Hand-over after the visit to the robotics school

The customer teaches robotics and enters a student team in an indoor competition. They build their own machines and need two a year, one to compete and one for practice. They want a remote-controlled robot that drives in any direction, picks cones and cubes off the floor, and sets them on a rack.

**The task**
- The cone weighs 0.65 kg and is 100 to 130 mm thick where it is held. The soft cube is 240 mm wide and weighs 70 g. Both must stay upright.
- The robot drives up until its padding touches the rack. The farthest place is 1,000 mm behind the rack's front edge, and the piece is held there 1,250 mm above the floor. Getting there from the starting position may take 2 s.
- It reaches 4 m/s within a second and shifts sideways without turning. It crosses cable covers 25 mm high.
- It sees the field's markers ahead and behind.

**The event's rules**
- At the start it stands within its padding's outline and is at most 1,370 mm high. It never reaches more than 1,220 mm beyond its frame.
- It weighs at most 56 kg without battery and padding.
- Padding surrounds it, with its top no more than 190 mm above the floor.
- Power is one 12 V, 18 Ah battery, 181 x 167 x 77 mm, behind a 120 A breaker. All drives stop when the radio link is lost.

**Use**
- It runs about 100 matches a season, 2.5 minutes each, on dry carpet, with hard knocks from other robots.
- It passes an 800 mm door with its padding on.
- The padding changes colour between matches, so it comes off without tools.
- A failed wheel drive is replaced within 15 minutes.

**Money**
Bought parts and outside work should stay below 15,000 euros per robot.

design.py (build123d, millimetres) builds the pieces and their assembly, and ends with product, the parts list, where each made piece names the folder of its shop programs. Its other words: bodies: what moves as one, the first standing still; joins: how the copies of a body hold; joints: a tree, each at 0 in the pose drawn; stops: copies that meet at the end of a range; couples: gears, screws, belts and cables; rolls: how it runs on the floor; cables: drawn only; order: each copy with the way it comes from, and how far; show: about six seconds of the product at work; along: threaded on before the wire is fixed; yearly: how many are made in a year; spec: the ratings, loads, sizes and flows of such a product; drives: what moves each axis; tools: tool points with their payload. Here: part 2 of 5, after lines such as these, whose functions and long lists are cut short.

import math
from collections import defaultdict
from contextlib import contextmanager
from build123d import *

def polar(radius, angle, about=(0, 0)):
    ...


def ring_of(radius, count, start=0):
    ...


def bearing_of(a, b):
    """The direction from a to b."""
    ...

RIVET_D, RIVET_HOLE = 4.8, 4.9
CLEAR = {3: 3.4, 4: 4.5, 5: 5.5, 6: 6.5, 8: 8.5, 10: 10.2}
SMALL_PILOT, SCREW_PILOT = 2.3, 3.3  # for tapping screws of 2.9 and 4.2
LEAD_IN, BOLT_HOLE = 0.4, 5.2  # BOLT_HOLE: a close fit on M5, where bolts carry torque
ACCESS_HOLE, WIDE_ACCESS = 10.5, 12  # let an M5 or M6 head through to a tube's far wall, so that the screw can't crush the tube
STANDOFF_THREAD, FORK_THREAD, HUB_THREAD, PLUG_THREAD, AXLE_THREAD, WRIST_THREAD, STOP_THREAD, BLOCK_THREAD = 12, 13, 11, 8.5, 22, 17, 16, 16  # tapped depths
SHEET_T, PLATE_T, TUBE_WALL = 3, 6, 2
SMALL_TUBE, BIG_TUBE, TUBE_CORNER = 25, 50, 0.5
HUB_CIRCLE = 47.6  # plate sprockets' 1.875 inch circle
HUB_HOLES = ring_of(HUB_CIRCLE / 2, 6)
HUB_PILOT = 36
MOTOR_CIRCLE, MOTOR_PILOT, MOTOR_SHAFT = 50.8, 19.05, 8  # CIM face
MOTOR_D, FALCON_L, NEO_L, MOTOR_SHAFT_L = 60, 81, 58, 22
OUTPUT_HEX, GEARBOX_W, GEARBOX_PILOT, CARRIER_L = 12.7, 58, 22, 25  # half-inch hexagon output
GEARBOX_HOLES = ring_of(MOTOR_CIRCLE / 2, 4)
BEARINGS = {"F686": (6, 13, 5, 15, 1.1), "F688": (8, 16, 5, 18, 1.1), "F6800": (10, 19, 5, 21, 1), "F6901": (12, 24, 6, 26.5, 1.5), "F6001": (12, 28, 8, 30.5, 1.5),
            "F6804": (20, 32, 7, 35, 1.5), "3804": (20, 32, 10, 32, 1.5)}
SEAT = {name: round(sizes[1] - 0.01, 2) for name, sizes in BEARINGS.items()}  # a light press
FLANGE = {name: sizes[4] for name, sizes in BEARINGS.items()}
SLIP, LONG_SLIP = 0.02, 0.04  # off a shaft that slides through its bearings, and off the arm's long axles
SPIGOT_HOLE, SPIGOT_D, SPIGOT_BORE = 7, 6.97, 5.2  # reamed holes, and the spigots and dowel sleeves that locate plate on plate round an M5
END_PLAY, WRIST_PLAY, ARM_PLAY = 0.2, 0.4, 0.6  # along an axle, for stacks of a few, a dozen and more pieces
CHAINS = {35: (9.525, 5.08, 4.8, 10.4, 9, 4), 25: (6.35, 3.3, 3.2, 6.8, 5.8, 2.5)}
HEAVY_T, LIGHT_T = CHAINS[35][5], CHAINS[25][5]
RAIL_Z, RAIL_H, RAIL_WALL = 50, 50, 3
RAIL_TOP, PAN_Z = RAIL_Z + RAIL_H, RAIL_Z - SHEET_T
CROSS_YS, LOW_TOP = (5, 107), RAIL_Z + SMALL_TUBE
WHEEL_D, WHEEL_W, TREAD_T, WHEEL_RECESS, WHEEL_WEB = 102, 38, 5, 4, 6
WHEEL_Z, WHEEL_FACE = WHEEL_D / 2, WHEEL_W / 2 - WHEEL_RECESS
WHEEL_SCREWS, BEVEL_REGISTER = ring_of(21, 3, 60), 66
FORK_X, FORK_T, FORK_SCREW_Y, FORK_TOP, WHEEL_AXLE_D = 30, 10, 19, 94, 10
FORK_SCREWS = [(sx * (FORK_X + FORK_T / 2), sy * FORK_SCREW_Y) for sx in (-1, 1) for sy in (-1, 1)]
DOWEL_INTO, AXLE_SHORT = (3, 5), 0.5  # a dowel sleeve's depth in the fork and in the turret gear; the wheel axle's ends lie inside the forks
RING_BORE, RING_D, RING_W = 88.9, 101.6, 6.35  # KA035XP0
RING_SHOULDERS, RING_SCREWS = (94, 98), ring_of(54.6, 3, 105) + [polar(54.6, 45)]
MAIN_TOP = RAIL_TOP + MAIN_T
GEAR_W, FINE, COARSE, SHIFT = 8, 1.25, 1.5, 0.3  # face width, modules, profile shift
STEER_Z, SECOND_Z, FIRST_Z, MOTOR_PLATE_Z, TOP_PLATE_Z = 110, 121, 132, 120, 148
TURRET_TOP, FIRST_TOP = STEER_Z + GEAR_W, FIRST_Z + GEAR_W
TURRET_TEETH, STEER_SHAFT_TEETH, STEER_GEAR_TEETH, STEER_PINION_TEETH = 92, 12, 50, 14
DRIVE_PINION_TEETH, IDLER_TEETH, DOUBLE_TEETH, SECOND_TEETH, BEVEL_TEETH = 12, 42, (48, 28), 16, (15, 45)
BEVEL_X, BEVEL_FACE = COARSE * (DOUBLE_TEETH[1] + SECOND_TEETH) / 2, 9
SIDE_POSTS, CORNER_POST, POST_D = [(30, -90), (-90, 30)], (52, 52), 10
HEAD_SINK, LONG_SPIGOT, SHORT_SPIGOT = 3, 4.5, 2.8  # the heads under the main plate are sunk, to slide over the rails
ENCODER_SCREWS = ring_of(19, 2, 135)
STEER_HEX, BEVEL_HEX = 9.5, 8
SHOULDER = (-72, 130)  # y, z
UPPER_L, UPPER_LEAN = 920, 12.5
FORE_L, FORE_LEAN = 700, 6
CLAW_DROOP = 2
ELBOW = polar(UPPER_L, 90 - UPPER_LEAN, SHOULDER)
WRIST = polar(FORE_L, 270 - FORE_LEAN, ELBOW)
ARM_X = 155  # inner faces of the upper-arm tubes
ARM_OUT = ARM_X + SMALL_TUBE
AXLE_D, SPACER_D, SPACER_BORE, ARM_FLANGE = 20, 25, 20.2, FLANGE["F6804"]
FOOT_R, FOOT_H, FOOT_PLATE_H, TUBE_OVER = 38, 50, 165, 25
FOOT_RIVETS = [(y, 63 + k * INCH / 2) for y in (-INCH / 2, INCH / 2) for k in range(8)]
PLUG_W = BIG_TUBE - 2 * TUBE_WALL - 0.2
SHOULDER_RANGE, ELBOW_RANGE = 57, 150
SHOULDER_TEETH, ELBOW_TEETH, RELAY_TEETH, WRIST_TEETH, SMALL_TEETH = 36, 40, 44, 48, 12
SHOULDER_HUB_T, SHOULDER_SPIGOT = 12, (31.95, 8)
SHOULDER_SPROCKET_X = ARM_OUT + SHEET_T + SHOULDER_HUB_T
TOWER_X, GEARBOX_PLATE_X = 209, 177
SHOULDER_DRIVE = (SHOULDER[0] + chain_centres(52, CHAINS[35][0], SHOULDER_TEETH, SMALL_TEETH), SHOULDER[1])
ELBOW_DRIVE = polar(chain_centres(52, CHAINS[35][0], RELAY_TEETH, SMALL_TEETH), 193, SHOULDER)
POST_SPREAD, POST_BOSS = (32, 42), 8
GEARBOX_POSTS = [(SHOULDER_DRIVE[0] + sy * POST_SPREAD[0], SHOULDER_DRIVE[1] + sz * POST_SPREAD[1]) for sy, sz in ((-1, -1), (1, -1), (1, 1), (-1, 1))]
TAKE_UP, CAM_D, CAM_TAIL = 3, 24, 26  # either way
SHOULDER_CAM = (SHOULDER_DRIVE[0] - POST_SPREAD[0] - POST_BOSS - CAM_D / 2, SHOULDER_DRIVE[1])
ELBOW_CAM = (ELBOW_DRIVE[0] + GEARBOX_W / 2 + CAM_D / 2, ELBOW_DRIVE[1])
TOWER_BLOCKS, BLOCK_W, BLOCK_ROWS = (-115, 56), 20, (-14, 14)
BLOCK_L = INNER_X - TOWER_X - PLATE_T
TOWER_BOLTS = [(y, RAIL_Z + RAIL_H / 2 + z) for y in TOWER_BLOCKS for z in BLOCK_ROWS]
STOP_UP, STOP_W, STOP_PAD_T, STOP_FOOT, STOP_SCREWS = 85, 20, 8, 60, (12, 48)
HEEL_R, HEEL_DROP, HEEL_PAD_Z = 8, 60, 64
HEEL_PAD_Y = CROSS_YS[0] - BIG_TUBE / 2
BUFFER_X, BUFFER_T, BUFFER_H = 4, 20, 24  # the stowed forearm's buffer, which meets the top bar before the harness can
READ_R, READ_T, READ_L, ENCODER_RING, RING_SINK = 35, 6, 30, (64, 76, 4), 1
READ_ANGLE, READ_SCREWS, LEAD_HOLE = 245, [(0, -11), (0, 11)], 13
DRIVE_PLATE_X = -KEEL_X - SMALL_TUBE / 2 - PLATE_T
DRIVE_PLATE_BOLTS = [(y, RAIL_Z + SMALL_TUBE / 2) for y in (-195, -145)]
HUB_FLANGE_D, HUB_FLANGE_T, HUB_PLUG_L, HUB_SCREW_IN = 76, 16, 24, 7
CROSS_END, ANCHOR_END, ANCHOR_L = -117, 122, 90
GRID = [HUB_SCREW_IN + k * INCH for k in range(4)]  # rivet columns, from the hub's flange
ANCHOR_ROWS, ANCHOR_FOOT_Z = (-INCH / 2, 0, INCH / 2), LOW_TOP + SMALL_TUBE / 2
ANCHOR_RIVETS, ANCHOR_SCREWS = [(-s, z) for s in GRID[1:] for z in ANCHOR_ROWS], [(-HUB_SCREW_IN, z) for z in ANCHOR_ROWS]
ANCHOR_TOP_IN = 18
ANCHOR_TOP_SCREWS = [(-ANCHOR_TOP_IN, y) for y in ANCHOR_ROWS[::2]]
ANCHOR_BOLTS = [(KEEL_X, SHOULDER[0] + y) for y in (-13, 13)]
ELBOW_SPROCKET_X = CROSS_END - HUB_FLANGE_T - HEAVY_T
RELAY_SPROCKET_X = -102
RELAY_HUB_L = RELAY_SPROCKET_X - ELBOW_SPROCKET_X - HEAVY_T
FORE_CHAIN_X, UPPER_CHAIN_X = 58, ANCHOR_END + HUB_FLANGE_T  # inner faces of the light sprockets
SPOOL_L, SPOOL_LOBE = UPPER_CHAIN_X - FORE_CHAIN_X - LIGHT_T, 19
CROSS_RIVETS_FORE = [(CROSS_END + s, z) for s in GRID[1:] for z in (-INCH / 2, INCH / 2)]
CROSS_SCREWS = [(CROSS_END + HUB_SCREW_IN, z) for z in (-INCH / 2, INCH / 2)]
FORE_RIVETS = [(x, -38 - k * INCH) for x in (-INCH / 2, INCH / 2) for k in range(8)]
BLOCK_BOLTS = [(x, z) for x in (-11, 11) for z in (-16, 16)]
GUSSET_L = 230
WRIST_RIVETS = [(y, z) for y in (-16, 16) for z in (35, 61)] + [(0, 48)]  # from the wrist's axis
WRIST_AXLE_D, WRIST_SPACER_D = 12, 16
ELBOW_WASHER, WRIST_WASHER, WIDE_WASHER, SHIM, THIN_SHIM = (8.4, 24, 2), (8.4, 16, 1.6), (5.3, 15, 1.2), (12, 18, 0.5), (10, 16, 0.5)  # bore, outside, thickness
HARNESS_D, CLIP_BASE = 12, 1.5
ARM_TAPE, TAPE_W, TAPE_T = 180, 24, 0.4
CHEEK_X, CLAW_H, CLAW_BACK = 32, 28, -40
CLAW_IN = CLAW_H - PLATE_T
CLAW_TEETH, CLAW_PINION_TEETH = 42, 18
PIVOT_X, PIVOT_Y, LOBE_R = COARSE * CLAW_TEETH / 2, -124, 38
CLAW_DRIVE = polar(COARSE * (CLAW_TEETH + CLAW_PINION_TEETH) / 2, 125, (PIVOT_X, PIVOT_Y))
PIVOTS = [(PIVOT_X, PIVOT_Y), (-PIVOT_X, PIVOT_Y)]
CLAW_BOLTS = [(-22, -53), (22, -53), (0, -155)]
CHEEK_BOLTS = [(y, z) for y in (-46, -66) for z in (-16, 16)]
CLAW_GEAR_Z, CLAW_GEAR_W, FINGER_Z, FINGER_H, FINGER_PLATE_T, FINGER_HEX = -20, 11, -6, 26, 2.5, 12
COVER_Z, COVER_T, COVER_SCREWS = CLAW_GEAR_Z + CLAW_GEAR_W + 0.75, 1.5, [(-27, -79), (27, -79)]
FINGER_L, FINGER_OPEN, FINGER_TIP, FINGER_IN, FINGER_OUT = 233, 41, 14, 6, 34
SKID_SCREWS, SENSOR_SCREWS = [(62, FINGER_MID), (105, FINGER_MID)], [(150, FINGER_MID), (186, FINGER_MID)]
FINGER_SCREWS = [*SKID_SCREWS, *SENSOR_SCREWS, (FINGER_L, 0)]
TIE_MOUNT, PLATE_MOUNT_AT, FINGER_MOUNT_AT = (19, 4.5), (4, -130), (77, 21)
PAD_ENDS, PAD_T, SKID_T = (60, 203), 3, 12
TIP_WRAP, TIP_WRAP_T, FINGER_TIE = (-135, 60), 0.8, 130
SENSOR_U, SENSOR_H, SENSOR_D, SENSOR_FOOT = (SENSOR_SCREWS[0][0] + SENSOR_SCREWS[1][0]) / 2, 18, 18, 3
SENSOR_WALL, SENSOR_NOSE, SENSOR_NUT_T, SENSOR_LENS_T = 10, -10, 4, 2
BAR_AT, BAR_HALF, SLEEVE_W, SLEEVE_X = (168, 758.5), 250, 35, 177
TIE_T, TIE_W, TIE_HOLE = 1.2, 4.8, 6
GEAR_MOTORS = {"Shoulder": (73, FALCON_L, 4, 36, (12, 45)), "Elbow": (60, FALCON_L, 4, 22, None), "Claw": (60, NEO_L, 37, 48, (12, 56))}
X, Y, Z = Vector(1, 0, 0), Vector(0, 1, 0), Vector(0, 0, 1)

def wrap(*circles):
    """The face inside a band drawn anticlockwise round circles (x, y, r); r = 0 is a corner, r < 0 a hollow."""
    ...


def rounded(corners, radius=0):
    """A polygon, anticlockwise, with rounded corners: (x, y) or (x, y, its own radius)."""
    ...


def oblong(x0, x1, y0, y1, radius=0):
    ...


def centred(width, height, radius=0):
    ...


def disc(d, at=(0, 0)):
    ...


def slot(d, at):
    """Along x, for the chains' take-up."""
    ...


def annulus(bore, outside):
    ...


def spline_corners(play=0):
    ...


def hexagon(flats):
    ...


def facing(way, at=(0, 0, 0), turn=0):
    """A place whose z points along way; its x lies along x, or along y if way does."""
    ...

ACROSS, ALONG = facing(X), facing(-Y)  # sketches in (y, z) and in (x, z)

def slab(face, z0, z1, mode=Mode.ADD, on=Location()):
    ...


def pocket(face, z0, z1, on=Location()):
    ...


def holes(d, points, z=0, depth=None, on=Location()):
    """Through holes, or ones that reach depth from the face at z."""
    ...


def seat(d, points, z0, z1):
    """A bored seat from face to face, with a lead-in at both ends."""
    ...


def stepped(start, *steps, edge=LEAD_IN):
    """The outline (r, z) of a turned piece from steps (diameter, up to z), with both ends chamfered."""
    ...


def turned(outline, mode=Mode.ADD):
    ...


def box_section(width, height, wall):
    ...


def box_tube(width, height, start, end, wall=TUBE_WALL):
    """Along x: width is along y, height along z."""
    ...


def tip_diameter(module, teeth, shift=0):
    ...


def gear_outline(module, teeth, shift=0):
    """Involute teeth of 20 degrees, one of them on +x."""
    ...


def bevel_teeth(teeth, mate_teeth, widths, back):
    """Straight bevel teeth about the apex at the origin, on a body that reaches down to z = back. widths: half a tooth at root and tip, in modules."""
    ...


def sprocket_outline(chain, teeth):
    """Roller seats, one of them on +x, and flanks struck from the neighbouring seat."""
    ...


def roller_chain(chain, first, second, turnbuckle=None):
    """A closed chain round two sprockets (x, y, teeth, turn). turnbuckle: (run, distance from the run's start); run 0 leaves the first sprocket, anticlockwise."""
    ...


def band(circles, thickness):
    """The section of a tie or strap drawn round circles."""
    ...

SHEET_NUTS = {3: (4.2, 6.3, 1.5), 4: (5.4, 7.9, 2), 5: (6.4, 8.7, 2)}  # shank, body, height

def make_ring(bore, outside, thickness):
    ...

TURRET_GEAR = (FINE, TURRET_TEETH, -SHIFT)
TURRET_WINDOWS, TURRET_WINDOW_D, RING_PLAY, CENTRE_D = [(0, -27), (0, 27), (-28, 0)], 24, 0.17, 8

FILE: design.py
def make_turret_gear():
    with BuildPart() as piece:
        slab(gear_outline(*TURRET_GEAR), STEER_Z, TURRET_TOP)
        slab(disc(RING_SHOULDERS[0]), RAIL_TOP + RING_W, STEER_Z)
        pocket(disc(RING_BORE + RING_PLAY), RAIL_TOP, MAIN_TOP)
        seat(CENTRE_D, [(0, 0)], MAIN_TOP, TURRET_TOP)
        seat(SEAT["F6800"], [(BEVEL_X, 0)], MAIN_TOP, TURRET_TOP)
        holes(CLEAR[5], FORK_SCREWS, TURRET_TOP)
        holes(SPIGOT_HOLE, FORK_SCREWS, MAIN_TOP, DOWEL_INTO[1] + 0.5)
        holes(TURRET_WINDOW_D, TURRET_WINDOWS, TURRET_TOP)
    return piece.part


def make_fork():
    """Upright in (y, z); the gap between its horns clears the bevel pinion."""
    out, gap = FORK_SCREW_Y + 5, FORK_SCREW_Y - 5
    outline = wrap((0, WHEEL_Z, 11), (out - 8, 68, 8), (out, FORK_TOP, 0), (gap, FORK_TOP, 0), (gap - 6, 76, -6), (6 - gap, 76, -6), (-gap, FORK_TOP, 0), (-out, FORK_TOP, 0), (8 - out, 68, 8))
    with BuildPart() as piece:
        slab(outline, 0, FORK_T)
        seat(WHEEL_AXLE_D, [(0, WHEEL_Z)], 0, FORK_T)
        for d, depth in ((5, FORK_THREAD), (SPIGOT_HOLE, DOWEL_INTO[0])):
            holes(d, [(s * FORK_SCREW_Y, -FORK_T / 2) for s in (-1, 1)], FORK_TOP, depth, on=facing(Y))
    return piece.part


RIM_D = WHEEL_D - 2 * TREAD_T
WHEEL_HUB = stepped(-WHEEL_W / 2, (RIM_D, WHEEL_W / 2))
WHEEL_DISH, WHEEL_RECESS_D = (28, 84), BEVEL_REGISTER + 0.03


def make_wheel_hub():
    with BuildPart() as piece:
        turned(WHEEL_HUB)
        pocket(disc(WHEEL_RECESS_D), WHEEL_FACE, WHEEL_W / 2)
        pocket(Face(disc(WHEEL_DISH[1]).outer_wire(), [disc(WHEEL_DISH[0]).outer_wire()]), -WHEEL_W / 2, WHEEL_FACE - WHEEL_WEB)
        seat(SEAT["F6800"], [(0, 0)], -WHEEL_W / 2, WHEEL_FACE)
        holes(CLEAR[4], WHEEL_SCREWS)
    return piece.part


def make_tread():
    with BuildPart() as piece:
        turned(stepped(-WHEEL_W / 2, (WHEEL_D, WHEEL_W / 2), edge=1.5))
        holes(RIM_D + 0.2, [(0, 0)])  # bonded to the rim
    return piece.part


def make_bevel_gear():
    with BuildPart() as piece:
        bevel_teeth(*BEVEL_TEETH[::-1], (1.2, 0.34), WHEEL_FACE - BEVEL_X)
        pocket(annulus(BEVEL_REGISTER, 80), WHEEL_FACE - BEVEL_X, WHEEL_W / 2 + 0.2 - BEVEL_X)
        holes(24, [(0, 0)])
        holes(4, WHEEL_SCREWS)
    return piece.part


CLIP_GROOVE, CLIP_T = 6, 0.8  # DIN 6799 6


def clip_groove(z):
    pocket(annulus(CLIP_GROOVE, 12), z, z + CLIP_T)


BEVEL_HUB_D, BEVEL_BACK, BEVEL_TOE = 14, 36, 25.6  # back and toe: from the apex
BEVEL_JOURNAL = (FORK_TOP - FLANGE["F6800"], TURRET_TOP + FLANGE["F6800"])
BEVEL_CLIPS = (WHEEL_Z + BEVEL_TOE - CLIP_T, SECOND_Z + GEAR_W)
BEVEL_FLATS = ((WHEEL_Z + BEVEL_TOE, BEVEL_JOURNAL[0]), (BEVEL_JOURNAL[1], BEVEL_CLIPS[1]))
BEVEL_SHAFT = stepped(BEVEL_CLIPS[0] - 1.25, (7.6, BEVEL_FLATS[0][0]), (10 - SLIP, BEVEL_CLIPS[1]), (7.6, BEVEL_CLIPS[1] + 2), edge=0.3)


def make_bevel_pinion():
    """Apex at the origin, hub toward -z."""
    with BuildPart() as piece:
        bevel_teeth(*BEVEL_TEETH, (0.62, 0.26), -BEVEL_BACK)
        slab(disc(BEVEL_HUB_D), WHEEL_Z - BEVEL_JOURNAL[0], -BEVEL_BACK)
        pocket(hexagon(BEVEL_HEX + HEX_PLAY), WHEEL_Z - BEVEL_JOURNAL[0], 0)
    return piece.part


def make_bevel_shaft():
    with BuildPart() as piece:
        turned(BEVEL_SHAFT)
        for z0, z1 in BEVEL_FLATS:
            pocket(Face(disc(20).outer_wire(), [hexagon(BEVEL_HEX).outer_wire()]), z0, z1)
        for z in BEVEL_CLIPS:
            clip_groove(z)
    return piece.part


SECOND_GEAR = (COARSE, SECOND_TEETH, SHIFT)
SECOND_GEAR_BLANK = stepped(TURRET_TOP + FLANGE["F6800"], (14, SECOND_Z), (tip_diameter(*SECOND_GEAR), SECOND_Z + GEAR_W), edge=0)
HEX_PLAY = 0.05


def make_second_gear():
    with BuildPart() as piece:
        slab(gear_outline(*SECOND_GEAR), SECOND_Z, SECOND_Z + GEAR_W)
        slab(disc(14), SECOND_GEAR_BLANK[0][1], SECOND_Z)
        pocket(hexagon(BEVEL_HEX + HEX_PLAY), TURRET_TOP, FIRST_Z)
    return piece.part


DOUBLE_GEAR, DOUBLE_RING, DOUBLE_HUB_D = (FINE, DOUBLE_TEETH[0], SHIFT), (COARSE, DOUBLE_TEETH[1], -SHIFT), 26
DOUBLE_GEAR_BLANK = stepped(SECOND_Z, (DOUBLE_HUB_D + 0.05, SECOND_Z + GEAR_W), (30, FIRST_Z), (tip_diameter(*DOUBLE_GEAR), FIRST_TOP), edge=0)
RING_CLOSURE = 0.035  # the lower seat is turned this much wider: the ring goes on first, and closes it to the same light press as the upper one
LOWER_SEAT_R, UPPER_SEAT_R = (SEAT["F688"] + RING_CLOSURE) / 2, SEAT["F688"] / 2
DOUBLE_GEAR_BORE = [(LOWER_SEAT_R + LEAD_IN, SECOND_Z), (LOWER_SEAT_R, SECOND_Z + LEAD_IN), (LOWER_SEAT_R, SECOND_Z + GEAR_W),
                    (UPPER_SEAT_R, FIRST_Z), (UPPER_SEAT_R, FIRST_TOP - LEAD_IN), (UPPER_SEAT_R + LEAD_IN, FIRST_TOP)]


def make_double_gear():
    """The smaller wheel is a ring pressed onto its hub, so that the hob runs out of both."""
    with BuildPart() as piece:
        turned(DOUBLE_GEAR_BLANK[:4])
        slab(gear_outline(*DOUBLE_GEAR), FIRST_Z, FIRST_TOP)
        turned(DOUBLE_GEAR_BORE, Mode.SUBTRACT)
    return piece.part


def make_double_gear_ring():
    with BuildPart() as piece:
        slab(gear_outline(*DOUBLE_RING), SECOND_Z, SECOND_Z + GEAR_W)
        seat(DOUBLE_HUB_D, [(0, 0)], SECOND_Z, SECOND_Z + GEAR_W)
    return piece.part


AXLE_CLIP_Z, MAGNET_Z, MAGNET_SOCKET = FIRST_TOP + FLANGE["F688"], TOP_PLATE_Z + 2, 6.1
CENTRE_AXLE = stepped(MAIN_TOP, (CENTRE_D + 0.03, TURRET_TOP), (11, SECOND_Z - FLANGE["F688"]), (CENTRE_D - SLIP, MAGNET_Z + 3))


def make_centre_axle():
    with BuildPart() as piece:
        turned(CENTRE_AXLE)
        clip_groove(AXLE_CLIP_Z)
        pocket(disc(MAGNET_SOCKET), MAGNET_Z, MAGNET_Z + 3)
    return piece.part


STEER_SHAFT_GEAR = (FINE, STEER_SHAFT_TEETH, SHIFT)
STEER_SHAFT = stepped(MAIN_TOP - 5, (6 - SLIP, MAIN_TOP + FLANGE["F686"]), (8.5, STEER_Z), (tip_diameter(*STEER_SHAFT_GEAR), TURRET_TOP), (12, FIRST_TOP), (8 - SLIP, TOP_PLATE_Z + PLATE_T))


def make_steering_shaft():
    with BuildPart() as piece:
        turned(STEER_SHAFT)
        pocket(Face(disc(30).outer_wire(), [gear_outline(*STEER_SHAFT_GEAR).outer_wire()]), STEER_Z, TURRET_TOP)
        pocket(Face(disc(30).outer_wire(), [hexagon(STEER_HEX).outer_wire()]), FIRST_Z, FIRST_TOP)
    return piece.part


STEER_GEAR, IDLER_GEAR = (FINE, STEER_GEAR_TEETH, -SHIFT), (FINE, IDLER_TEETH, -SHIFT)


def make_steering_gear():
    with BuildPart() as piece:
        slab(gear_outline(*STEER_GEAR), FIRST_Z, FIRST_TOP)
        pocket(hexagon(STEER_HEX + HEX_PLAY), FIRST_Z, FIRST_TOP)
    return piece.part


def make_idler_gear():
    with BuildPart() as piece:
        slab(gear_outline(*IDLER_GEAR), FIRST_Z, FIRST_TOP)
        seat(SEAT["F688"], [(0, 0)], FIRST_Z, FIRST_TOP)
    return piece.part


IDLER_POST = stepped(MOTOR_PLATE_Z + 0.5, (CENTRE_D + 0.03, MOTOR_PLATE_Z + PLATE_T), (11, FIRST_Z - FLANGE["F688"]), (CENTRE_D - SLIP, TOP_PLATE_Z + PLATE_T))


def make_idler_post():
    """Pressed into the motor plate, and steadied by the top plate."""
    with BuildPart() as piece:
        turned(IDLER_POST)
    return piece.part


AXLE_END = FORK_X + FORK_T - AXLE_SHORT
WHEEL_AXLE = stepped(-AXLE_END, (WHEEL_AXLE_D - SLIP, WHEEL_FACE + FLANGE["F6800"]), (14, FORK_X), (WHEEL_AXLE_D - SLIP, AXLE_END))


def tapped_ends(d, depth, z0, z1):
    for z in (z0, z1):
        holes(d, [(0, 0)], z, depth)


def make_wheel_axle():
    """It lies in both forks' bores; a screw draws its shoulder against the fork on the gears' side."""
    with BuildPart() as piece:
        turned(WHEEL_AXLE)
        holes(5, [(0, 0)], AXLE_END, STANDOFF_THREAD)
        turned([(1.5, -AXLE_END), (0.1, 1.4 - AXLE_END)], Mode.SUBTRACT)  # centre
    return piece.part


MOTOR_PLATE_SPACER = stepped(MAIN_TOP - LONG_SPIGOT, (SPIGOT_D, MAIN_TOP), (POST_D, MOTOR_PLATE_Z), (SPIGOT_D, MOTOR_PLATE_Z + SHORT_SPIGOT), edge=0.3)
SHORT_STANDOFF = stepped(MOTOR_PLATE_Z + PLATE_T - SHORT_SPIGOT, (SPIGOT_D, MOTOR_PLATE_Z + PLATE_T), (POST_D, TOP_PLATE_Z), (SPIGOT_D, TOP_PLATE_Z + LONG_SPIGOT), edge=0.3)
DOWEL_SLEEVE = stepped(FORK_TOP - DOWEL_INTO[0], (SPIGOT_D, MAIN_TOP + DOWEL_INTO[1]), edge=0.3)


def locating_post(outline, bore):
    with BuildPart() as piece:
        turned(outline)
        holes(bore, [(0, 0)], outline[-1][1])
    return piece.part


def make_motor_plate_spacer():
    return locating_post(MOTOR_PLATE_SPACER, SPIGOT_BORE)


def make_short_standoff():
    return locating_post(SHORT_STANDOFF, 5)


def make_dowel_sleeve():
    """Runs from a fork through the turret's base into its gear."""
    return locating_post(DOWEL_SLEEVE, SPIGOT_BORE)


# Turned sleeves: outside, bore, length. A bore of 5 is tapped M5, in the long ones only at the ends.
SLEEVES = {
    "wheel_spacer": (14, 10.1, FORK_X - WHEEL_W / 2 - FLANGE["F6800"] - END_PLAY),
    "gear_spacer": (11.5, 8.1, TOP_PLATE_Z - FIRST_TOP - FLANGE["F688"] - END_PLAY),
    "long_standoff": (POST_D, 5, TOP_PLATE_Z - MAIN_TOP),
    "gearbox_standoff": (12, 5, TOWER_X - GEARBOX_PLATE_X - PLATE_T),
    "tower_axle_spacer": (SPACER_D, SPACER_BORE, TOWER_X - SHOULDER_SPROCKET_X - HEAVY_T - ARM_FLANGE),
    "relay_spacer": (SPACER_D, SPACER_BORE, ARM_X + ELBOW_SPROCKET_X - 2 * ARM_FLANGE),
    "drive_plate_spacer": (SPACER_D, SPACER_BORE, DRIVE_PLATE_X - RELAY_SPROCKET_X - HEAVY_T - ARM_FLANGE),
    "elbow_right_spacer": (SPACER_D, SPACER_BORE, ARM_X + ELBOW_SPROCKET_X - ARM_FLANGE),
    "elbow_middle_spacer": (SPACER_D, SPACER_BORE, FORE_CHAIN_X - PLUG_W / 2 - 2 * ARM_FLANGE - ARM_PLAY),
    "elbow_left_spacer": (SPACER_D, SPACER_BORE, ARM_X - UPPER_CHAIN_X - LIGHT_T - ARM_FLANGE),
    "wrist_middle_spacer": (WRIST_SPACER_D, 12.1, BIG_TUBE),
    "wrist_inner_spacer": (WRIST_SPACER_D, 12.1, CHEEK_X + FLANGE["F6901"] - BIG_TUBE / 2 - SHEET_T),
    "wrist_outer_spacer": (WRIST_SPACER_D, 12.1, FORE_CHAIN_X + LIGHT_T - CHEEK_X - PLATE_T - FLANGE["F6901"] - WRIST_PLAY),
}


def make_sleeve(name):
    outside, bore, length = SLEEVES[name]
    with BuildPart() as piece:
        turned(stepped(0, (outside, length)))
        if bore == 5 and length > 30:
            tapped_ends(5, STANDOFF_THREAD, 0, length)
        else:
            holes(bore, [(0, 0)])
    return piece.part


def motor_case(length, top=0):
    """A brushless motor behind its face at z = top, with the seam of its end cap."""
    r, end = MOTOR_D / 2, top - length
    turned([(r - 2, end), (r, end + 2), (r, end + 14), (r - 0.6, end + 14.5), (r, end + 15), (r, top - 1), (r - 1, top)])
    pocket(disc(45), end + 20, top - 8)


def motor_rotor(length, top, tip):
    turned(stepped(top - length + 21, (44, top - 9), (MOTOR_SHAFT, tip), edge=0.3))


def make_module_motor():
    with BuildPart() as piece:
        motor_case(FALCON_L)
        slab(disc(MOTOR_PILOT), 0, 4)
        holes(MOTOR_SHAFT + 0.1, [(0, 0)], 0, 10)
        holes(5, ring_of(MOTOR_CIRCLE / 2, 2, 90), 0, 7)
    return piece.part


def make_module_rotor():
    with BuildPart() as piece:
        motor_rotor(FALCON_L, 0, MOTOR_SHAFT_L)
        pocket(Face(disc(12).outer_wire(), [Wire.make_polygon(spline_corners())]), FIRST_Z - MOTOR_PLATE_Z, MOTOR_SHAFT_L)
        clip_groove(FIRST_TOP - MOTOR_PLATE_Z)
    return piece.part


def make_motor_pinion(teeth):
    with BuildPart() as piece:
        slab(gear_outline(FINE, teeth, SHIFT), FIRST_Z, FIRST_TOP)
        pocket(Face(Wire.make_polygon(spline_corners(HEX_PLAY / 2))), FIRST_Z, FIRST_TOP)
    return piece.part


def make_steering_encoder():
    with BuildPart() as piece:
        turned([(14, 0), (14, 5), (13, 6)])
        slab(wrap(*[(*at, 4) for at in ENCODER_SCREWS]), 0, 2)
        holes(CLEAR[3], ENCODER_SCREWS)
        pocket(disc(14), 5.4, 6)
    return piece.part


# ---------------------------------------------------------------- shoulder; plates across the robot are drawn in (y, z)

READ_AT = polar(READ_R, READ_ANGLE, SHOULDER)


def beside_head(s):
    """Along the read head; forward is negative."""
    return polar(s, READ_ANGLE + 90, READ_AT)


def behind_arm(t):
    """Behind the stowed arm's back, level with its stops."""
    return polar(BIG_TUBE / 2 + t, -UPPER_LEAN, polar(STOP_UP, 90 - UPPER_LEAN, SHOULDER))


READ_HOLES, LEAD_HOLE_AT = [beside_head(s) for _, s in READ_SCREWS], beside_head(-READ_L / 2 - 10)
STOP_HOLES = [behind_arm(STOP_PAD_T + t) for t in STOP_SCREWS]


def make_tower():
    """It stands on the pan, astride the cross rails."""
    front, rear = (CROSS_YS[0] - BIG_TUBE / 2 - 1, CROSS_YS[0] + BIG_TUBE / 2 + 1), CROSS_YS[1] - BIG_TUBE / 2 - 1
    over = LOW_TOP + 1
    outline = [(-140, RAIL_Z), (front[0], RAIL_Z), (front[0], over), (front[1], over), (front[1], RAIL_Z), (rear, RAIL_Z), (rear, over), (102, over),
               (102, 182, 10), (-8, 222, 10), (-102, 222, 10), (-140, 135, 10)]
    with BuildPart() as piece:
        slab(rounded(outline, 3), 0, PLATE_T)
        holes(CLEAR[10], [SHOULDER])
        holes(CLEAR[8], STOP_HOLES)
        holes(CLEAR[6], TOWER_BOLTS)
        for at in GEARBOX_POSTS:
            pocket(slot(CLEAR[5], at), 0, PLATE_T)
        pocket(slot(BEARINGS["F6001"][3] + 1.5, SHOULDER_DRIVE), 0, PLATE_T)
        holes(5, [SHOULDER_CAM])
        holes(3, READ_HOLES)
        holes(LEAD_HOLE, [LEAD_HOLE_AT])
    return piece.part


def make_tower_spacer():
    """A solid block between tower and rail, as high as the rail; z runs across the robot."""
    with BuildPart() as piece:
        slab(centred(BLOCK_W, RAIL_H), 0, BLOCK_L)
        for z in (0, BLOCK_L):
            holes(6, [(0, y) for y in BLOCK_ROWS], z, BLOCK_THREAD)
    return piece.part


def make_bearing_plate():
    """Outside the tower; it slides with the gear motor and carries the end of its output. The notch clears the tower's rear block."""
    (y, z), gap, roof = (s + POST_BOSS for s in POST_SPREAD), BLOCK_W / 2 + TAKE_UP + 3, RAIL_TOP + 3 - SHOULDER_DRIVE[1]
    with BuildPart() as piece:
        slab(Pos(*SHOULDER_DRIVE) * rounded([(-y, -z), (-gap, -z), (-gap, roof), (gap, roof), (gap, -z), (y, -z), (y, z), (-y, z)], 6), 0, PLATE_T)
        seat(SEAT["F6001"], [SHOULDER_DRIVE], 0, PLATE_T)
        holes(CLEAR[5], GEARBOX_POSTS)
    return piece.part


def make_chain_cam():
    """At the middle of its throw; it pushes toward +x, and its screw locks it."""
    with BuildPart() as piece:
        slab(wrap((0, TAKE_UP, CAM_D / 2), (-CAM_TAIL, 0, 4)), 0, PLATE_T)
        holes(BOLT_HOLE, [(0, 0)])
    return piece.part


def gearbox_face(at):
    """The holes for a gearbox's pilot and screws: diameter, place."""
    return [(GEARBOX_PILOT + 0.3, at)] + [(CLEAR[5], (at[0] + y, at[1] + z)) for y, z in GEARBOX_HOLES]


def make_gearbox_plate():
    with BuildPart() as piece:
        slab(wrap(*[(*at, POST_BOSS) for at in GEARBOX_POSTS]), 0, PLATE_T)
        for d, at in gearbox_face(SHOULDER_DRIVE):
            holes(d, [at])
        holes(CLEAR[5], GEARBOX_POSTS)
    return piece.part


def make_elbow_drive_plate():
    """Hangs on the shoulder axle, so that the chain's pull closes within it."""
    with BuildPart() as piece:
        slab(wrap((*DRIVE_PLATE_BOLTS[0], 9), (*DRIVE_PLATE_BOLTS[1], 9), (*READ_AT, 19), (*SHOULDER, 20), (*ELBOW_DRIVE, 38)), 0, PLATE_T)
        for d, at in gearbox_face(ELBOW_DRIVE):
            pocket(slot(d, at), 0, PLATE_T)
        holes(SPACER_BORE + 0.1, [SHOULDER])
        holes(5, [*DRIVE_PLATE_BOLTS, ELBOW_CAM])
        holes(3, READ_HOLES)
    return piece.part


def make_gearbox(kind):
    """A stack of planetary stages behind its face at z = 0."""
    length, half, cut = GEAR_MOTORS[kind][0], GEARBOX_W / 2, 17
    section = rounded([(half, -cut), (half, cut), (cut, half), (-cut, half), (-half, cut), (-half, -cut), (-cut, -half), (cut, -half)], 3)
    with BuildPart() as piece:
        slab(section, -length, 0)
        slab(disc(GEARBOX_PILOT), 0, 3)
        for z in range(-20, 15 - length, -13):
            pocket(Face(disc(80).outer_wire(), [section.scale(0.98).outer_wire()]), z - 0.6, z)
        for way in (X, -X, Y, -Y):
            holes(5, [(s, z) for s in (-11, 11) for z in (12 - length, 25 - length)], half, 3, on=Plane((0, 0, 0), Z.cross(way), way).location)
        holes(15.1, [(0, 0)])
        holes(5, GEARBOX_HOLES, 0, 12)
    return piece.part


def make_geared_motor(kind):
    box, length = GEAR_MOTORS[kind][:2]
    with BuildPart() as piece:
        motor_case(length, -box)
        holes(MOTOR_SHAFT + 0.1, [(0, 0)], -box, 10)
    return piece.part


def make_geared_rotor(kind):
    box, length = GEAR_MOTORS[kind][:2]
    with BuildPart() as piece:
        motor_rotor(length, -box, -CARRIER_L - 0.1)
    return piece.part


def make_output(kind):
    hexagon_from, hexagon_to, journal = GEAR_MOTORS[kind][2:]
    with BuildPart() as piece:
        slab(disc(15), -CARRIER_L, hexagon_from)
        slab(hexagon(OUTPUT_HEX), hexagon_from, hexagon_to)
        if journal:
            turned(stepped(hexagon_to - 1, (journal[0] - SLIP, journal[1])))
    return piece.part


SMALL_HUB_D, SMALL_HUB_L = 25, 9
SET_SCREW_Z, SET_SCREW_R = -SMALL_HUB_L / 2, OUTPUT_HEX / 2 + 5


def make_small_sprocket():
    with BuildPart() as piece:
        slab(sprocket_outline(35, SMALL_TEETH), 0, HEAVY_T)
        slab(disc(SMALL_HUB_D), -SMALL_HUB_L, 0)
        pocket(hexagon(OUTPUT_HEX + HEX_PLAY), -SMALL_HUB_L, HEAVY_T)
        holes(4, [(0, -SET_SCREW_Z)], SMALL_HUB_D / 2, 8, on=facing(Y))
    return piece.part


RING_GROOVE = (ENCODER_RING[0] - 1, ENCODER_RING[1] + 0.1)  # its outer wall centres the encoder's ring
SPARE_HOLES = ring_of(HUB_CIRCLE / 2, 6, 30)


def plate_sprocket(chain, teeth, grooved=False, spare=()):
    thickness = CHAINS[chain][5]
    with BuildPart() as piece:
        slab(sprocket_outline(chain, teeth), 0, thickness)
        holes(HUB_PILOT + 0.1, [(0, 0)])
        holes(BOLT_HOLE, [*HUB_HOLES, *spare])
        if grooved:
            pocket(annulus(*RING_GROOVE), thickness - RING_SINK, thickness)
    return piece.part


def make_shoulder_sprocket():
    return plate_sprocket(35, SHOULDER_TEETH, grooved=True)


def make_elbow_sprocket():
    return plate_sprocket(35, ELBOW_TEETH)


def make_relay_sprocket():
    return plate_sprocket(35, RELAY_TEETH, grooved=True)


def make_wrist_sprocket():
    return plate_sprocket(25, WRIST_TEETH, spare=SPARE_HOLES)


def make_shoulder_chain():
    return roller_chain(35, (*SHOULDER, SHOULDER_TEETH, -UPPER_LEAN), (*SHOULDER_DRIVE, SMALL_TEETH, 0))


def make_elbow_drive_chain():
    return roller_chain(35, (*SHOULDER, RELAY_TEETH, 0), (*ELBOW_DRIVE, SMALL_TEETH, 0))


def make_elbow_chain():
    return roller_chain(35, (*SHOULDER, ELBOW_TEETH, 0), (*ELBOW, ELBOW_TEETH, -FORE_LEAN), (1, 490))


def make_upper_wrist_chain():
    return roller_chain(25, (*SHOULDER, WRIST_TEETH, 0), (*ELBOW, WRIST_TEETH, 0), (0, 440))


def make_lower_wrist_chain():
    return roller_chain(25, (*ELBOW, WRIST_TEETH, 0), (*WRIST, WRIST_TEETH, CLAW_DROOP), (0, 325))


def make_read_head():
    with BuildPart() as piece:
        slab(centred(11, READ_L, 2), 0, READ_T)
        holes(6.2, READ_SCREWS, READ_T, READ_T - 3)
        holes(CLEAR[3], READ_SCREWS)
    return piece.part


STOP_REACH = TOWER_X - ARM_X


def make_stop_block():
    """A buttress with its foot on the tower at y = 0; the pad lies on its face at x = 0."""
    with BuildPart() as piece:
        slab(rounded([(0, 0), (STOP_FOOT, 0), (STOP_FOOT, 20, 4), (12, STOP_REACH, 4), (0, STOP_REACH)]), 0, STOP_W)
        holes(8, [(t, STOP_W / 2) for t in STOP_SCREWS], 0, STOP_THREAD, on=ALONG)
    return piece.part


def make_stop_pad():
    with BuildPart() as piece:
        slab(centred(SMALL_TUBE, STOP_W, 1), 0, STOP_PAD_T)
    return piece.part

SHOULDER_AXLE, ELBOW_AXLE = (stepped(-half, (AXLE_D - LONG_SLIP, half)) for half in (TOWER_X, ARM_OUT))


def long_axle(outline, thread, depth):
    with BuildPart() as piece:
        turned(outline)
        tapped_ends(thread, depth, outline[0][1], outline[-1][1])
    return piece.part


def make_shoulder_axle():
    return long_axle(SHOULDER_AXLE, 10, AXLE_THREAD)


def make_elbow_axle():
    return long_axle(ELBOW_AXLE, 8, AXLE_THREAD)


LONG_SPACER_L = ARM_X - ARM_FLANGE - DRIVE_PLATE_X - PLATE_T - ARM_PLAY


def make_long_spacer():
    return make_ring(SPACER_D - 2 * TUBE_WALL, SPACER_D, LONG_SPACER_L)


def make_anchor_box():
    """Along x from its open end; it holds the first wrist sprocket still."""
    with BuildPart() as piece:
        box_tube(BIG_TUBE, BIG_TUBE, -ANCHOR_L, 0)
        holes(RIVET_HOLE, ANCHOR_RIVETS, on=ALONG)
        holes(CLEAR[5], ANCHOR_SCREWS, on=ALONG)
        holes(CLEAR[5], ANCHOR_TOP_SCREWS, BIG_TUBE / 2, TUBE_WALL + 1)
    return piece.part


ANCHOR_FOOT_RIVETS = [-GRID[k] for k in (0, 1, 3)]


def make_anchor_foot():
    bolts = [(x - ANCHOR_END, y - SHOULDER[0]) for x, y in ANCHOR_BOLTS]
    with BuildPart() as piece:
        box_tube(BIG_TUBE, SMALL_TUBE, -ANCHOR_L, 0)
        holes(RIVET_HOLE, [(x, 0) for x in ANCHOR_FOOT_RIVETS], on=ALONG)
        holes(SHEET_NUTS[5][0], bolts)
        holes(ACCESS_HOLE, bolts, SMALL_TUBE / 2, TUBE_WALL + 1)
    return piece.part


def make_anchor_plate():
    drop = ANCHOR_FOOT_Z - SHOULDER[1]
    with BuildPart() as piece:
        slab(oblong(-ANCHOR_L, 0, drop - 11, BIG_TUBE / 2, 2), 0, SHEET_T)
        holes(RIVET_HOLE, ANCHOR_RIVETS + [(x, drop) for x in ANCHOR_FOOT_RIVETS])
        holes(CLEAR[5], ANCHOR_SCREWS)
    return piece.part


HUB_BORE, SEAT_DEPTH, PLUG_CORNER = 26, 6, 1.5
HUB_SEAT_DEPTH = BEARINGS["3804"][2] - ARM_FLANGE
SPROCKET_HUB = stepped(-HUB_PLUG_L, (66, 0), (HUB_FLANGE_D, HUB_FLANGE_T), (HUB_PILOT, HUB_FLANGE_T + HEAVY_T))


def bearing_pocket(z, way=1, depth=HUB_SEAT_DEPTH):
    """A seat for an arm bearing in the face at z, which looks along way."""
    r = SEAT["F6804"] / 2
    turned([(r, z - way * depth), (r, z - way * LEAD_IN), (r + LEAD_IN, z)], Mode.SUBTRACT)


def make_sprocket_hub():
    """A square plug for a box tube, under a flange for a plate sprocket."""
    with BuildPart() as piece:
        turned(SPROCKET_HUB)
        pocket(Face(disc(80).outer_wire(), [centred(PLUG_W, PLUG_W, PLUG_CORNER).outer_wire()]), -HUB_PLUG_L, 0)
        holes(HUB_BORE, [(0, 0)])
        bearing_pocket(HUB_FLANGE_T + HEAVY_T)
        holes(5, HUB_HOLES, HUB_FLANGE_T, HUB_THREAD)
        for side in (-1, 1):
            holes(5, [(s, -HUB_SCREW_IN) for s in ANCHOR_ROWS[::2]], side * PLUG_W / 2, PLUG_THREAD, on=ACROSS)
        holes(5, [(0, -HUB_SCREW_IN)], on=ACROSS)
        holes(5, [(s, -ANCHOR_TOP_IN) for s in ANCHOR_ROWS[::2]], -PLUG_W / 2, HUB_THREAD, on=ALONG)
    return piece.part


HUB_D = 60
RELAY_HUB = stepped(-HEAVY_T, (HUB_PILOT, 0), (HUB_D, RELAY_HUB_L), (HUB_PILOT, RELAY_HUB_L + HEAVY_T))
SHOULDER_HUB = stepped(-SHOULDER_SPIGOT[1], (SHOULDER_SPIGOT[0], 0), (HUB_D, SHOULDER_HUB_T), (HUB_PILOT, SHOULDER_HUB_T + HEAVY_T))


def make_relay_hub():
    with BuildPart() as piece:
        turned(RELAY_HUB)
        holes(HUB_BORE, [(0, 0)])
        bearing_pocket(-HEAVY_T, -1)
        bearing_pocket(RELAY_HUB_L + HEAVY_T)
        for z in (0, RELAY_HUB_L):
            holes(5, HUB_HOLES, z, HUB_THREAD)
    return piece.part


def make_shoulder_hub():
    """Its spigot sits in the foot block; its bearing lies under the sprocket, in line with the chain's pull."""
    with BuildPart() as piece:
        turned(SHOULDER_HUB)
        holes(HUB_BORE, [(0, 0)])
        bearing_pocket(SHOULDER_HUB_T + HEAVY_T)
        holes(BOLT_HOLE, HUB_HOLES)
    return piece.part


# ---------------------------------------------------------------- upper arm


def make_arm_tube():
    """Along x from the shoulder's axis; z is across the robot."""
    with BuildPart() as piece:
        box_tube(BIG_TUBE, SMALL_TUBE, FOOT_H, UPPER_L + TUBE_OVER)
        holes(RIVET_HOLE, [(s, y) for y, s in FOOT_RIVETS])
        holes(AXLE_D, [(UPPER_L, 0)])
    return piece.part


def make_tube_plug():  # closes the tube's end and backs its walls under the axle's washer
    with BuildPart() as piece:
        slab(oblong(-TUBE_OVER, TUBE_OVER, -PLUG_W / 2 + 0.1, PLUG_W / 2 - 0.1, 1), 0.2 + TUBE_WALL - SMALL_TUBE / 2, SMALL_TUBE / 2 - TUBE_WALL - 0.2)
        holes(AXLE_D + 0.4, [(0, 0)])
    return piece.part


def make_foot_block():
    at_reach = (HEEL_PAD_Y - STOP_PAD_T - HEEL_R - SHOULDER[0], -HEEL_DROP)
    heel = polar(math.hypot(*at_reach), bearing_of((0, 0), at_reach) - SHOULDER_RANGE + UPPER_LEAN)
    with BuildPart() as piece:
        slab(wrap((*heel, HEEL_R), (0, 0, FOOT_R), (BIG_TUBE / 2 - 2, FOOT_H - 2, 2), (2 - BIG_TUBE / 2, FOOT_H - 2, 2), (0, 0, FOOT_R)), 0, SMALL_TUBE)
        seat(SEAT["F6804"], [(0, 0)], 0, SMALL_TUBE)
        holes(BOLT_HOLE, HUB_HOLES)
    return piece.part


def tube_corners(width, height):
    x, y = width / 2 - TUBE_CORNER, height / 2 - TUBE_CORNER
    return [(-x, -y, TUBE_CORNER), (x, -y, TUBE_CORNER), (x, y, TUBE_CORNER), (-x, y, TUBE_CORNER)]


def make_arm_tape():
    """Black tape round an arm tube, under the cords' knots."""
    with BuildPart() as piece:
        slab(band(tube_corners(SMALL_TUBE, BIG_TUBE), TAPE_T), -TAPE_W / 2, TAPE_W / 2)
    return piece.part


def make_foot_plate():
    half = BIG_TUBE / 2
    with BuildPart() as piece:
        slab(wrap((0, 0, FOOT_R + 1), (half + 40, FOOT_H + 10, -40), (half - 3, FOOT_PLATE_H - 3, 3), (3 - half, FOOT_PLATE_H - 3, 3), (-half - 40, FOOT_H + 10, -40)), 0, SHEET_T)
        holes(HUB_PILOT, [(0, 0)])
        holes(BOLT_HOLE, HUB_HOLES)
        holes(RIVET_HOLE, FOOT_RIVETS)
    return piece.part


SPOOL_CORE_D = 38
SPOOL_CORE = stepped(-LIGHT_T, (HUB_PILOT, 0), (SPOOL_CORE_D, SPOOL_L), (HUB_PILOT, SPOOL_L + LIGHT_T))


def make_spool_core():  # seats the bearings and centres both sprockets, which a printed bore couldn't
    with BuildPart() as piece:
        turned(SPOOL_CORE)
        seat(SEAT["F6804"], [(0, 0)], -LIGHT_T, SPOOL_L + LIGHT_T)
    return piece.part


def make_spool():
    with BuildPart() as piece:
        slab(wrap(*[(*at, SPOOL_LOBE) for at in HUB_HOLES]), 0, SPOOL_L)
        seat(SPOOL_CORE_D + 0.5, [(0, 0)], 0, SPOOL_L)
        holes(CLEAR[5], HUB_HOLES)
    return piece.part


# ---------------------------------------------------------------- forearm


def make_forearm_tube():
    """Upright, about the elbow's axis."""
    half = BIG_TUBE / 2
    with BuildPart() as piece:
        slab(box_section(BIG_TUBE, BIG_TUBE, TUBE_WALL), TUBE_OVER - FORE_L, half)
        holes(RIVET_HOLE, FORE_RIVETS, on=ALONG)
        holes(CLEAR[5], BLOCK_BOLTS, on=ALONG)
        holes(RIVET_HOLE, [(y, z - FORE_L) for y, z in WRIST_RIVETS], on=ACROSS)
        holes(AXLE_D + 2, [(0, 0)], on=ACROSS)
        holes(HUB_PILOT, [(0, 0)], half, TUBE_WALL + 1, on=ACROSS)
    return piece.part


def make_cross_tube():
    with BuildPart() as piece:
        box_tube(BIG_TUBE, BIG_TUBE, CROSS_END, -BIG_TUBE / 2)
        holes(RIVET_HOLE, CROSS_RIVETS_FORE, on=ALONG)
        holes(CLEAR[5], CROSS_SCREWS, on=ALONG)
    return piece.part


def make_elbow_gusset():
    half = BIG_TUBE / 2
    with BuildPart() as piece:
        slab(rounded([(half, half), (CROSS_END, half), (CROSS_END, -42, 10), (-half, -GUSSET_L), (half, -GUSSET_L)], 3), 0, SHEET_T)
        for window in ([(-104, -half - 1), (-67, -104), (-30, -half - 1)], [(-half - 1, -46), (-59, -112), (-half - 1, -184)]):
            pocket(rounded(window, 4), 0, SHEET_T)
        holes(RIVET_HOLE, FORE_RIVETS + CROSS_RIVETS_FORE)
        holes(CLEAR[5], BLOCK_BOLTS + CROSS_SCREWS)
    return piece.part


def make_bearing_block():
    with BuildPart() as piece:
        slab(centred(PLUG_W, PLUG_W, PLUG_CORNER), -PLUG_W / 2, PLUG_W / 2)
        holes(AXLE_D + 2, [(0, 0)])
        bearing_pocket(PLUG_W / 2, depth=SEAT_DEPTH)
        holes(CLEAR[5], [(z, x) for x, z in BLOCK_BOLTS], on=ACROSS)
    return piece.part


def make_wrist_plate():
    half = BIG_TUBE / 2
    with BuildPart() as piece:
        slab(wrap((0, 0, half), (half - 3, 72, 3), (3 - half, 72, 3)), 0, SHEET_T)
        holes(WRIST_AXLE_D, [(0, 0)])
        holes(RIVET_HOLE, WRIST_RIVETS)
    return piece.part


def make_forearm_buffer():
    """In the stowed robot's (y, z), between the forearm's back and the rear camera's bracket."""
    def back(z):
        return ELBOW[0] + BIG_TUBE / 2 / math.cos(math.radians(FORE_LEAN)) + (z - ELBOW[1]) * math.tan(math.radians(FORE_LEAN)), z

    face, z = SLEEVE_FRONT, BAR_AT[1]
    with BuildPart() as piece:
        slab(rounded([back(z - BUFFER_H), (face, z - BUFFER_H / 2, 3), (face, z + BUFFER_H / 2, 3), back(z + BUFFER_H)]), 0, BUFFER_T)
    return piece.part


WRIST_AXLE_ENDS = (-CHEEK_X - PLATE_T - FLANGE["F6901"], FORE_CHAIN_X + LIGHT_T)
WRIST_AXLE = stepped(WRIST_AXLE_ENDS[0], (WRIST_AXLE_D - LONG_SLIP, WRIST_AXLE_ENDS[1]))


def make_wrist_axle():
    return long_axle(WRIST_AXLE, 8, WRIST_THREAD)


CONTROLLER = (35, 25, 80)


def make_claw_controller():
    w, h, l = CONTROLLER
    with BuildPart() as piece:
        slab(rounded([(-w / 2, 0, 0.5), (w / 2, 0, 0.5), (w / 2, h, 3), (-w / 2, h, 3)]), -l / 2, l / 2)
        pocket(oblong(-10, 10, h - 0.6, h), -22, 22)
    return piece.part


def cable_tie(circles, head_at):
    with BuildPart() as piece:
        slab(band(circles, TIE_T), -TIE_W / 2, TIE_W / 2)
        slab(Pos(*head_at) * centred(6, 6), -3.5, 3.5)
    return piece.part


def make_harness_clip():
    """About the harness, which runs along z and snaps in from +y."""
    floor = -HARNESS_D / 2
    with BuildPart() as piece:
        slab(oblong(-10, 10, floor - CLIP_BASE, floor), -10, 10)
        slab(wrap((0, 0, CLIP_BASE - floor - 0.1), (-4, floor - 1, 0), (4, floor - 1, 0)), -5, 5)
        holes(HARNESS_D, [(0, 0.1)])
        pocket(oblong(-4.5, 4.5, 0, HARNESS_D), -5, 5)
    return piece.part


def make_forearm_tie():
    near, (w, h, _) = BIG_TUBE / 2 - TUBE_CORNER, CONTROLLER
    top = BIG_TUBE / 2 + h - 3
    corners = [(-near, -near, TUBE_CORNER), (near, -near, TUBE_CORNER), (near, near, TUBE_CORNER), (w / 2 - 3, top, 3), (3 - w / 2, top, 3), (-near, near, TUBE_CORNER)]
    return cable_tie(corners, (near - 3, -near - 4))


# ---------------------------------------------------------------- claw

CHEEK_R, CHEEK_L = 29, 74
BLOCK_FRONT, POST_W, POST_BACK = -72, 30, -148


def make_cheek():
    with BuildPart() as piece:
        slab(wrap((0, 0, CHEEK_R), (3 - CHEEK_L, CLAW_H - 3, 3), (3 - CHEEK_L, 3 - CLAW_H, 3)), 0, PLATE_T)
        pocket(wrap((-42, 0, 6), (-62, 0, 6)), 0, PLATE_T)
        seat(SEAT["F6901"], [(0, 0)], 0, PLATE_T)
        holes(5, HUB_HOLES)
        holes(CLEAR[5], CHEEK_BOLTS)
    return piece.part


WRIST_HUB_L, WRIST_HUB_BORE = FORE_CHAIN_X - CHEEK_X - PLATE_T, BEARINGS["F6901"][3] + 0.1
WRIST_HUB = stepped(0, (2 * CHEEK_R, WRIST_HUB_L), (HUB_PILOT, WRIST_HUB_L + LIGHT_T))


def make_wrist_hub():
    """Centred on the cheek by the bearing's flange."""
    with BuildPart() as piece:
        turned(WRIST_HUB)
        seat(WRIST_HUB_BORE, [(0, 0)], 0, WRIST_HUB_L + LIGHT_T)
        holes(BOLT_HOLE, HUB_HOLES)
    return piece.part


def claw_outline():
    waist = (CHEEK_X + 8, -CHEEK_L - 3, -8)
    return wrap((CHEEK_X - 2, CLAW_BACK - 2, 2), (2 - CHEEK_X, CLAW_BACK - 2, 2), (-waist[0], *waist[1:]), (*PIVOTS[1], LOBE_R), (*PIVOTS[0], LOBE_R), waist)


CLAW_DRIVE_SCREWS = [(CLAW_DRIVE[0] + x, CLAW_DRIVE[1] + y) for x, y in GEARBOX_HOLES[::2]]


def make_claw_top_plate():
    with BuildPart() as piece:
        slab(claw_outline(), 0, PLATE_T)
        seat(SEAT["F6800"], PIVOTS, 0, PLATE_T)
        holes(GEARBOX_PILOT + 0.3, [CLAW_DRIVE])
        holes(CLEAR[5], CLAW_BOLTS + CLAW_DRIVE_SCREWS)
    return piece.part


def make_claw_bottom_plate():
    with BuildPart() as piece:
        slab(claw_outline(), 0, PLATE_T)
        seat(SEAT["F6001"], [*PIVOTS, CLAW_DRIVE], 0, PLATE_T)
        holes(CLEAR[5], CLAW_BOLTS)
    return piece.part


CLAW_GEAR, CLAW_PINION = (COARSE, CLAW_TEETH, -SHIFT / 3), (COARSE, CLAW_PINION_TEETH, SHIFT / 3)


def make_claw_body():
    """The wall round the gears, with the block and the post that carry the top plate."""
    with BuildPart() as piece:
        slab(claw_outline(), -CLAW_IN, COVER_Z)
        slab(oblong(-CHEEK_X, CHEEK_X, BLOCK_FRONT, CLAW_BACK, 2), -CLAW_IN, CLAW_IN)
        slab(oblong(-POST_W / 2, POST_W / 2, PIVOT_Y - LOBE_R, POST_BACK), -CLAW_IN, CLAW_IN)
        for at in PIVOTS:
            pocket(disc(tip_diameter(*CLAW_GEAR) + 3, at), -CLAW_IN, CLAW_IN)
        pocket(disc(tip_diameter(*CLAW_PINION) + 2.5, CLAW_DRIVE), -CLAW_IN, CLAW_IN)
        pocket(oblong(-14, 14, PIVOT_Y - 18, CLAW_DRIVE[1]), -CLAW_IN, CLAW_IN)
        holes(CLEAR[5], CLAW_BOLTS)
        holes(CLEAR[5], CHEEK_BOLTS, on=ACROSS)
        holes(SMALL_PILOT, COVER_SCREWS, COVER_Z, 9)
    return piece.part


def make_gear_cover():  # keeps hands out of the claw's gears
    play = 0.4
    with BuildPart() as piece:
        slab(claw_outline(), 0, COVER_T)
        pocket(oblong(-PIVOT_X - LOBE_R, PIVOT_X + LOBE_R, BLOCK_FRONT - play, 0), 0, COVER_T)
        pocket(oblong(-POST_W / 2 - play, POST_W / 2 + play, PIVOT_Y - LOBE_R - play, POST_BACK + play), 0, COVER_T)
        holes(FINGER_HUB_D + 2, PIVOTS)
        holes(17, [CLAW_DRIVE])
        holes(CLEAR[3], COVER_SCREWS)
    return piece.part


SHIM_T, FINGER_HUB_D = SHIM[2], 20
FINGER_TOP = FINGER_Z + FINGER_H
CLAW_GEAR_BLANK = stepped(CLAW_GEAR_Z, (tip_diameter(*CLAW_GEAR), CLAW_GEAR_Z + CLAW_GEAR_W), (FINGER_HUB_D, FINGER_Z), edge=0)
FINGER_SHAFT = stepped(-CLAW_H, (12 - SLIP, CLAW_GEAR_Z), (15, FINGER_TOP), (10 - SLIP, CLAW_H))


FINGER_KEY = 90 / CLAW_TEETH  # a quarter of a tooth between teeth and bore: two like gears mesh with both fingers equally open


def make_claw_gear():
    with BuildPart() as piece:
        slab(gear_outline(*CLAW_GEAR), CLAW_GEAR_Z, CLAW_GEAR_Z + CLAW_GEAR_W)
        slab(disc(FINGER_HUB_D), CLAW_GEAR_Z + CLAW_GEAR_W, FINGER_Z)
        pocket(Rot(0, 0, -FINGER_KEY) * hexagon(FINGER_HEX + HEX_PLAY), CLAW_GEAR_Z, FINGER_Z)
    return piece.part


def make_claw_pinion():
    with BuildPart() as piece:
        slab(gear_outline(*CLAW_PINION), CLAW_GEAR_Z, CLAW_GEAR_Z + CLAW_GEAR_W)
        pocket(hexagon(OUTPUT_HEX + HEX_PLAY), CLAW_GEAR_Z, FINGER_Z)
    return piece.part


def make_finger_shaft():
    with BuildPart() as piece:
        turned(FINGER_SHAFT)
        pocket(Face(disc(20).outer_wire(), [hexagon(FINGER_HEX).outer_wire()]), CLAW_GEAR_Z, FINGER_TOP)
    return piece.part


def finger_layer(thickness, play):
    """Along x from its pivot; the outer side is +y."""
    outline = wrap((0, 0, 20), (PAD_ENDS[0] - 2, FINGER_IN - 20, -20), (PAD_ENDS[1] + 2, FINGER_IN - 10, -10), (FINGER_L, 0, FINGER_TIP), (190, FINGER_OUT - 20, 20), (75, FINGER_OUT - 20, 20))
    with BuildPart() as piece:
        slab(outline, 0, thickness)
        pocket(hexagon(FINGER_HEX + play), 0, thickness)
        holes(CLEAR[4], FINGER_SCREWS)
    return piece.part


def make_finger_core():
    return finger_layer(FINGER_H - 2 * FINGER_PLATE_T, 0.3)


def make_finger_plate():
    return finger_layer(FINGER_PLATE_T, 0.1)


def make_finger_pad():
    with BuildPart() as piece:
        slab(oblong(*PAD_ENDS, 0, FINGER_H, 1), 0, PAD_T)
    return piece.part


def make_tip_wrap():
    """Grip tape round a finger's tip."""
    angles = (TIP_WRAP[0], sum(TIP_WRAP) / 2, TIP_WRAP[1])
    inner, outer = ([polar(r, a, (FINGER_L, 0)) for a in angles] for r in (FINGER_TIP, FINGER_TIP + TIP_WRAP_T))
    edges = [Edge.make_three_point_arc(*outer), Edge.make_line(outer[-1], inner[-1]), Edge.make_three_point_arc(*inner[::-1]), Edge.make_line(inner[0], outer[0])]
    with BuildPart() as piece:
        slab(Face(Wire(edges)), 0, FINGER_H)
    return piece.part


def make_finger_tie():
    """Round a finger and its pad, with the head on the outer side."""
    x0, x1, y, r = FINGER_IN - PAD_T, FINGER_OUT, FINGER_H / 2, 0.1
    return cable_tie([(x0, -y, r), (x1, -y, r), (x1, y, r), (x0, y, r)], (x1 + 4, y - 5))


def make_finger_skid():
    with BuildPart() as piece:
        slab(rounded([(50, FINGER_IN), (118, FINGER_IN - PAD_T), (118, FINGER_OUT - 2), (50, FINGER_OUT - 4)], 5), 0, SKID_T)
        holes(CLEAR[4], SKID_SCREWS)
    return piece.part


def make_tie_mount():
    side, height = TIE_MOUNT
    with BuildPart() as piece:
        slab(centred(side, side, 1.5), 0, 1.2)
        slab(centred(9, 9, 1), 1.2, height)
        for size in ((10, 5), (5, 10)):
            pocket(centred(*size), 1.2, 3.2)
    return piece.part


def make_sensor_bracket():
    reach = SENSOR_U - SENSOR_SCREWS[0][0]
    with BuildPart() as piece:
        slab(centred(2 * reach + 12, SENSOR_WALL), 0, SENSOR_FOOT)
        slab(rounded([(-13, 0), (13, 0), (13, SENSOR_H + 13, 8), (-13, SENSOR_H + 13, 8)]), -SENSOR_WALL / 2, SENSOR_WALL / 2, on=ALONG)
        holes(SENSOR_D + 0.4, [(0, SENSOR_H)], on=ALONG)
        holes(CLEAR[4], [(-reach, 0), (reach, 0)])
    return piece.part


def make_sensor():
    with BuildPart() as piece:
        turned(stepped(SENSOR_NOSE, (SENSOR_D, 30), (12, 36)))
    return piece.part


def make_sensor_lens():
    with BuildPart() as piece:
        turned(stepped(SENSOR_NOSE - SENSOR_LENS_T, (SENSOR_D - 1.2, SENSOR_NOSE), edge=0))
        pocket(disc(12), SENSOR_NOSE - SENSOR_LENS_T, SENSOR_NOSE - SENSOR_LENS_T + 0.6)
    return piece.part


def make_sensor_nut():
    with BuildPart() as piece:
        slab(hexagon(24), 0, SENSOR_NUT_T)
        holes(SENSOR_D, [(0, 0)])
    return piece.part
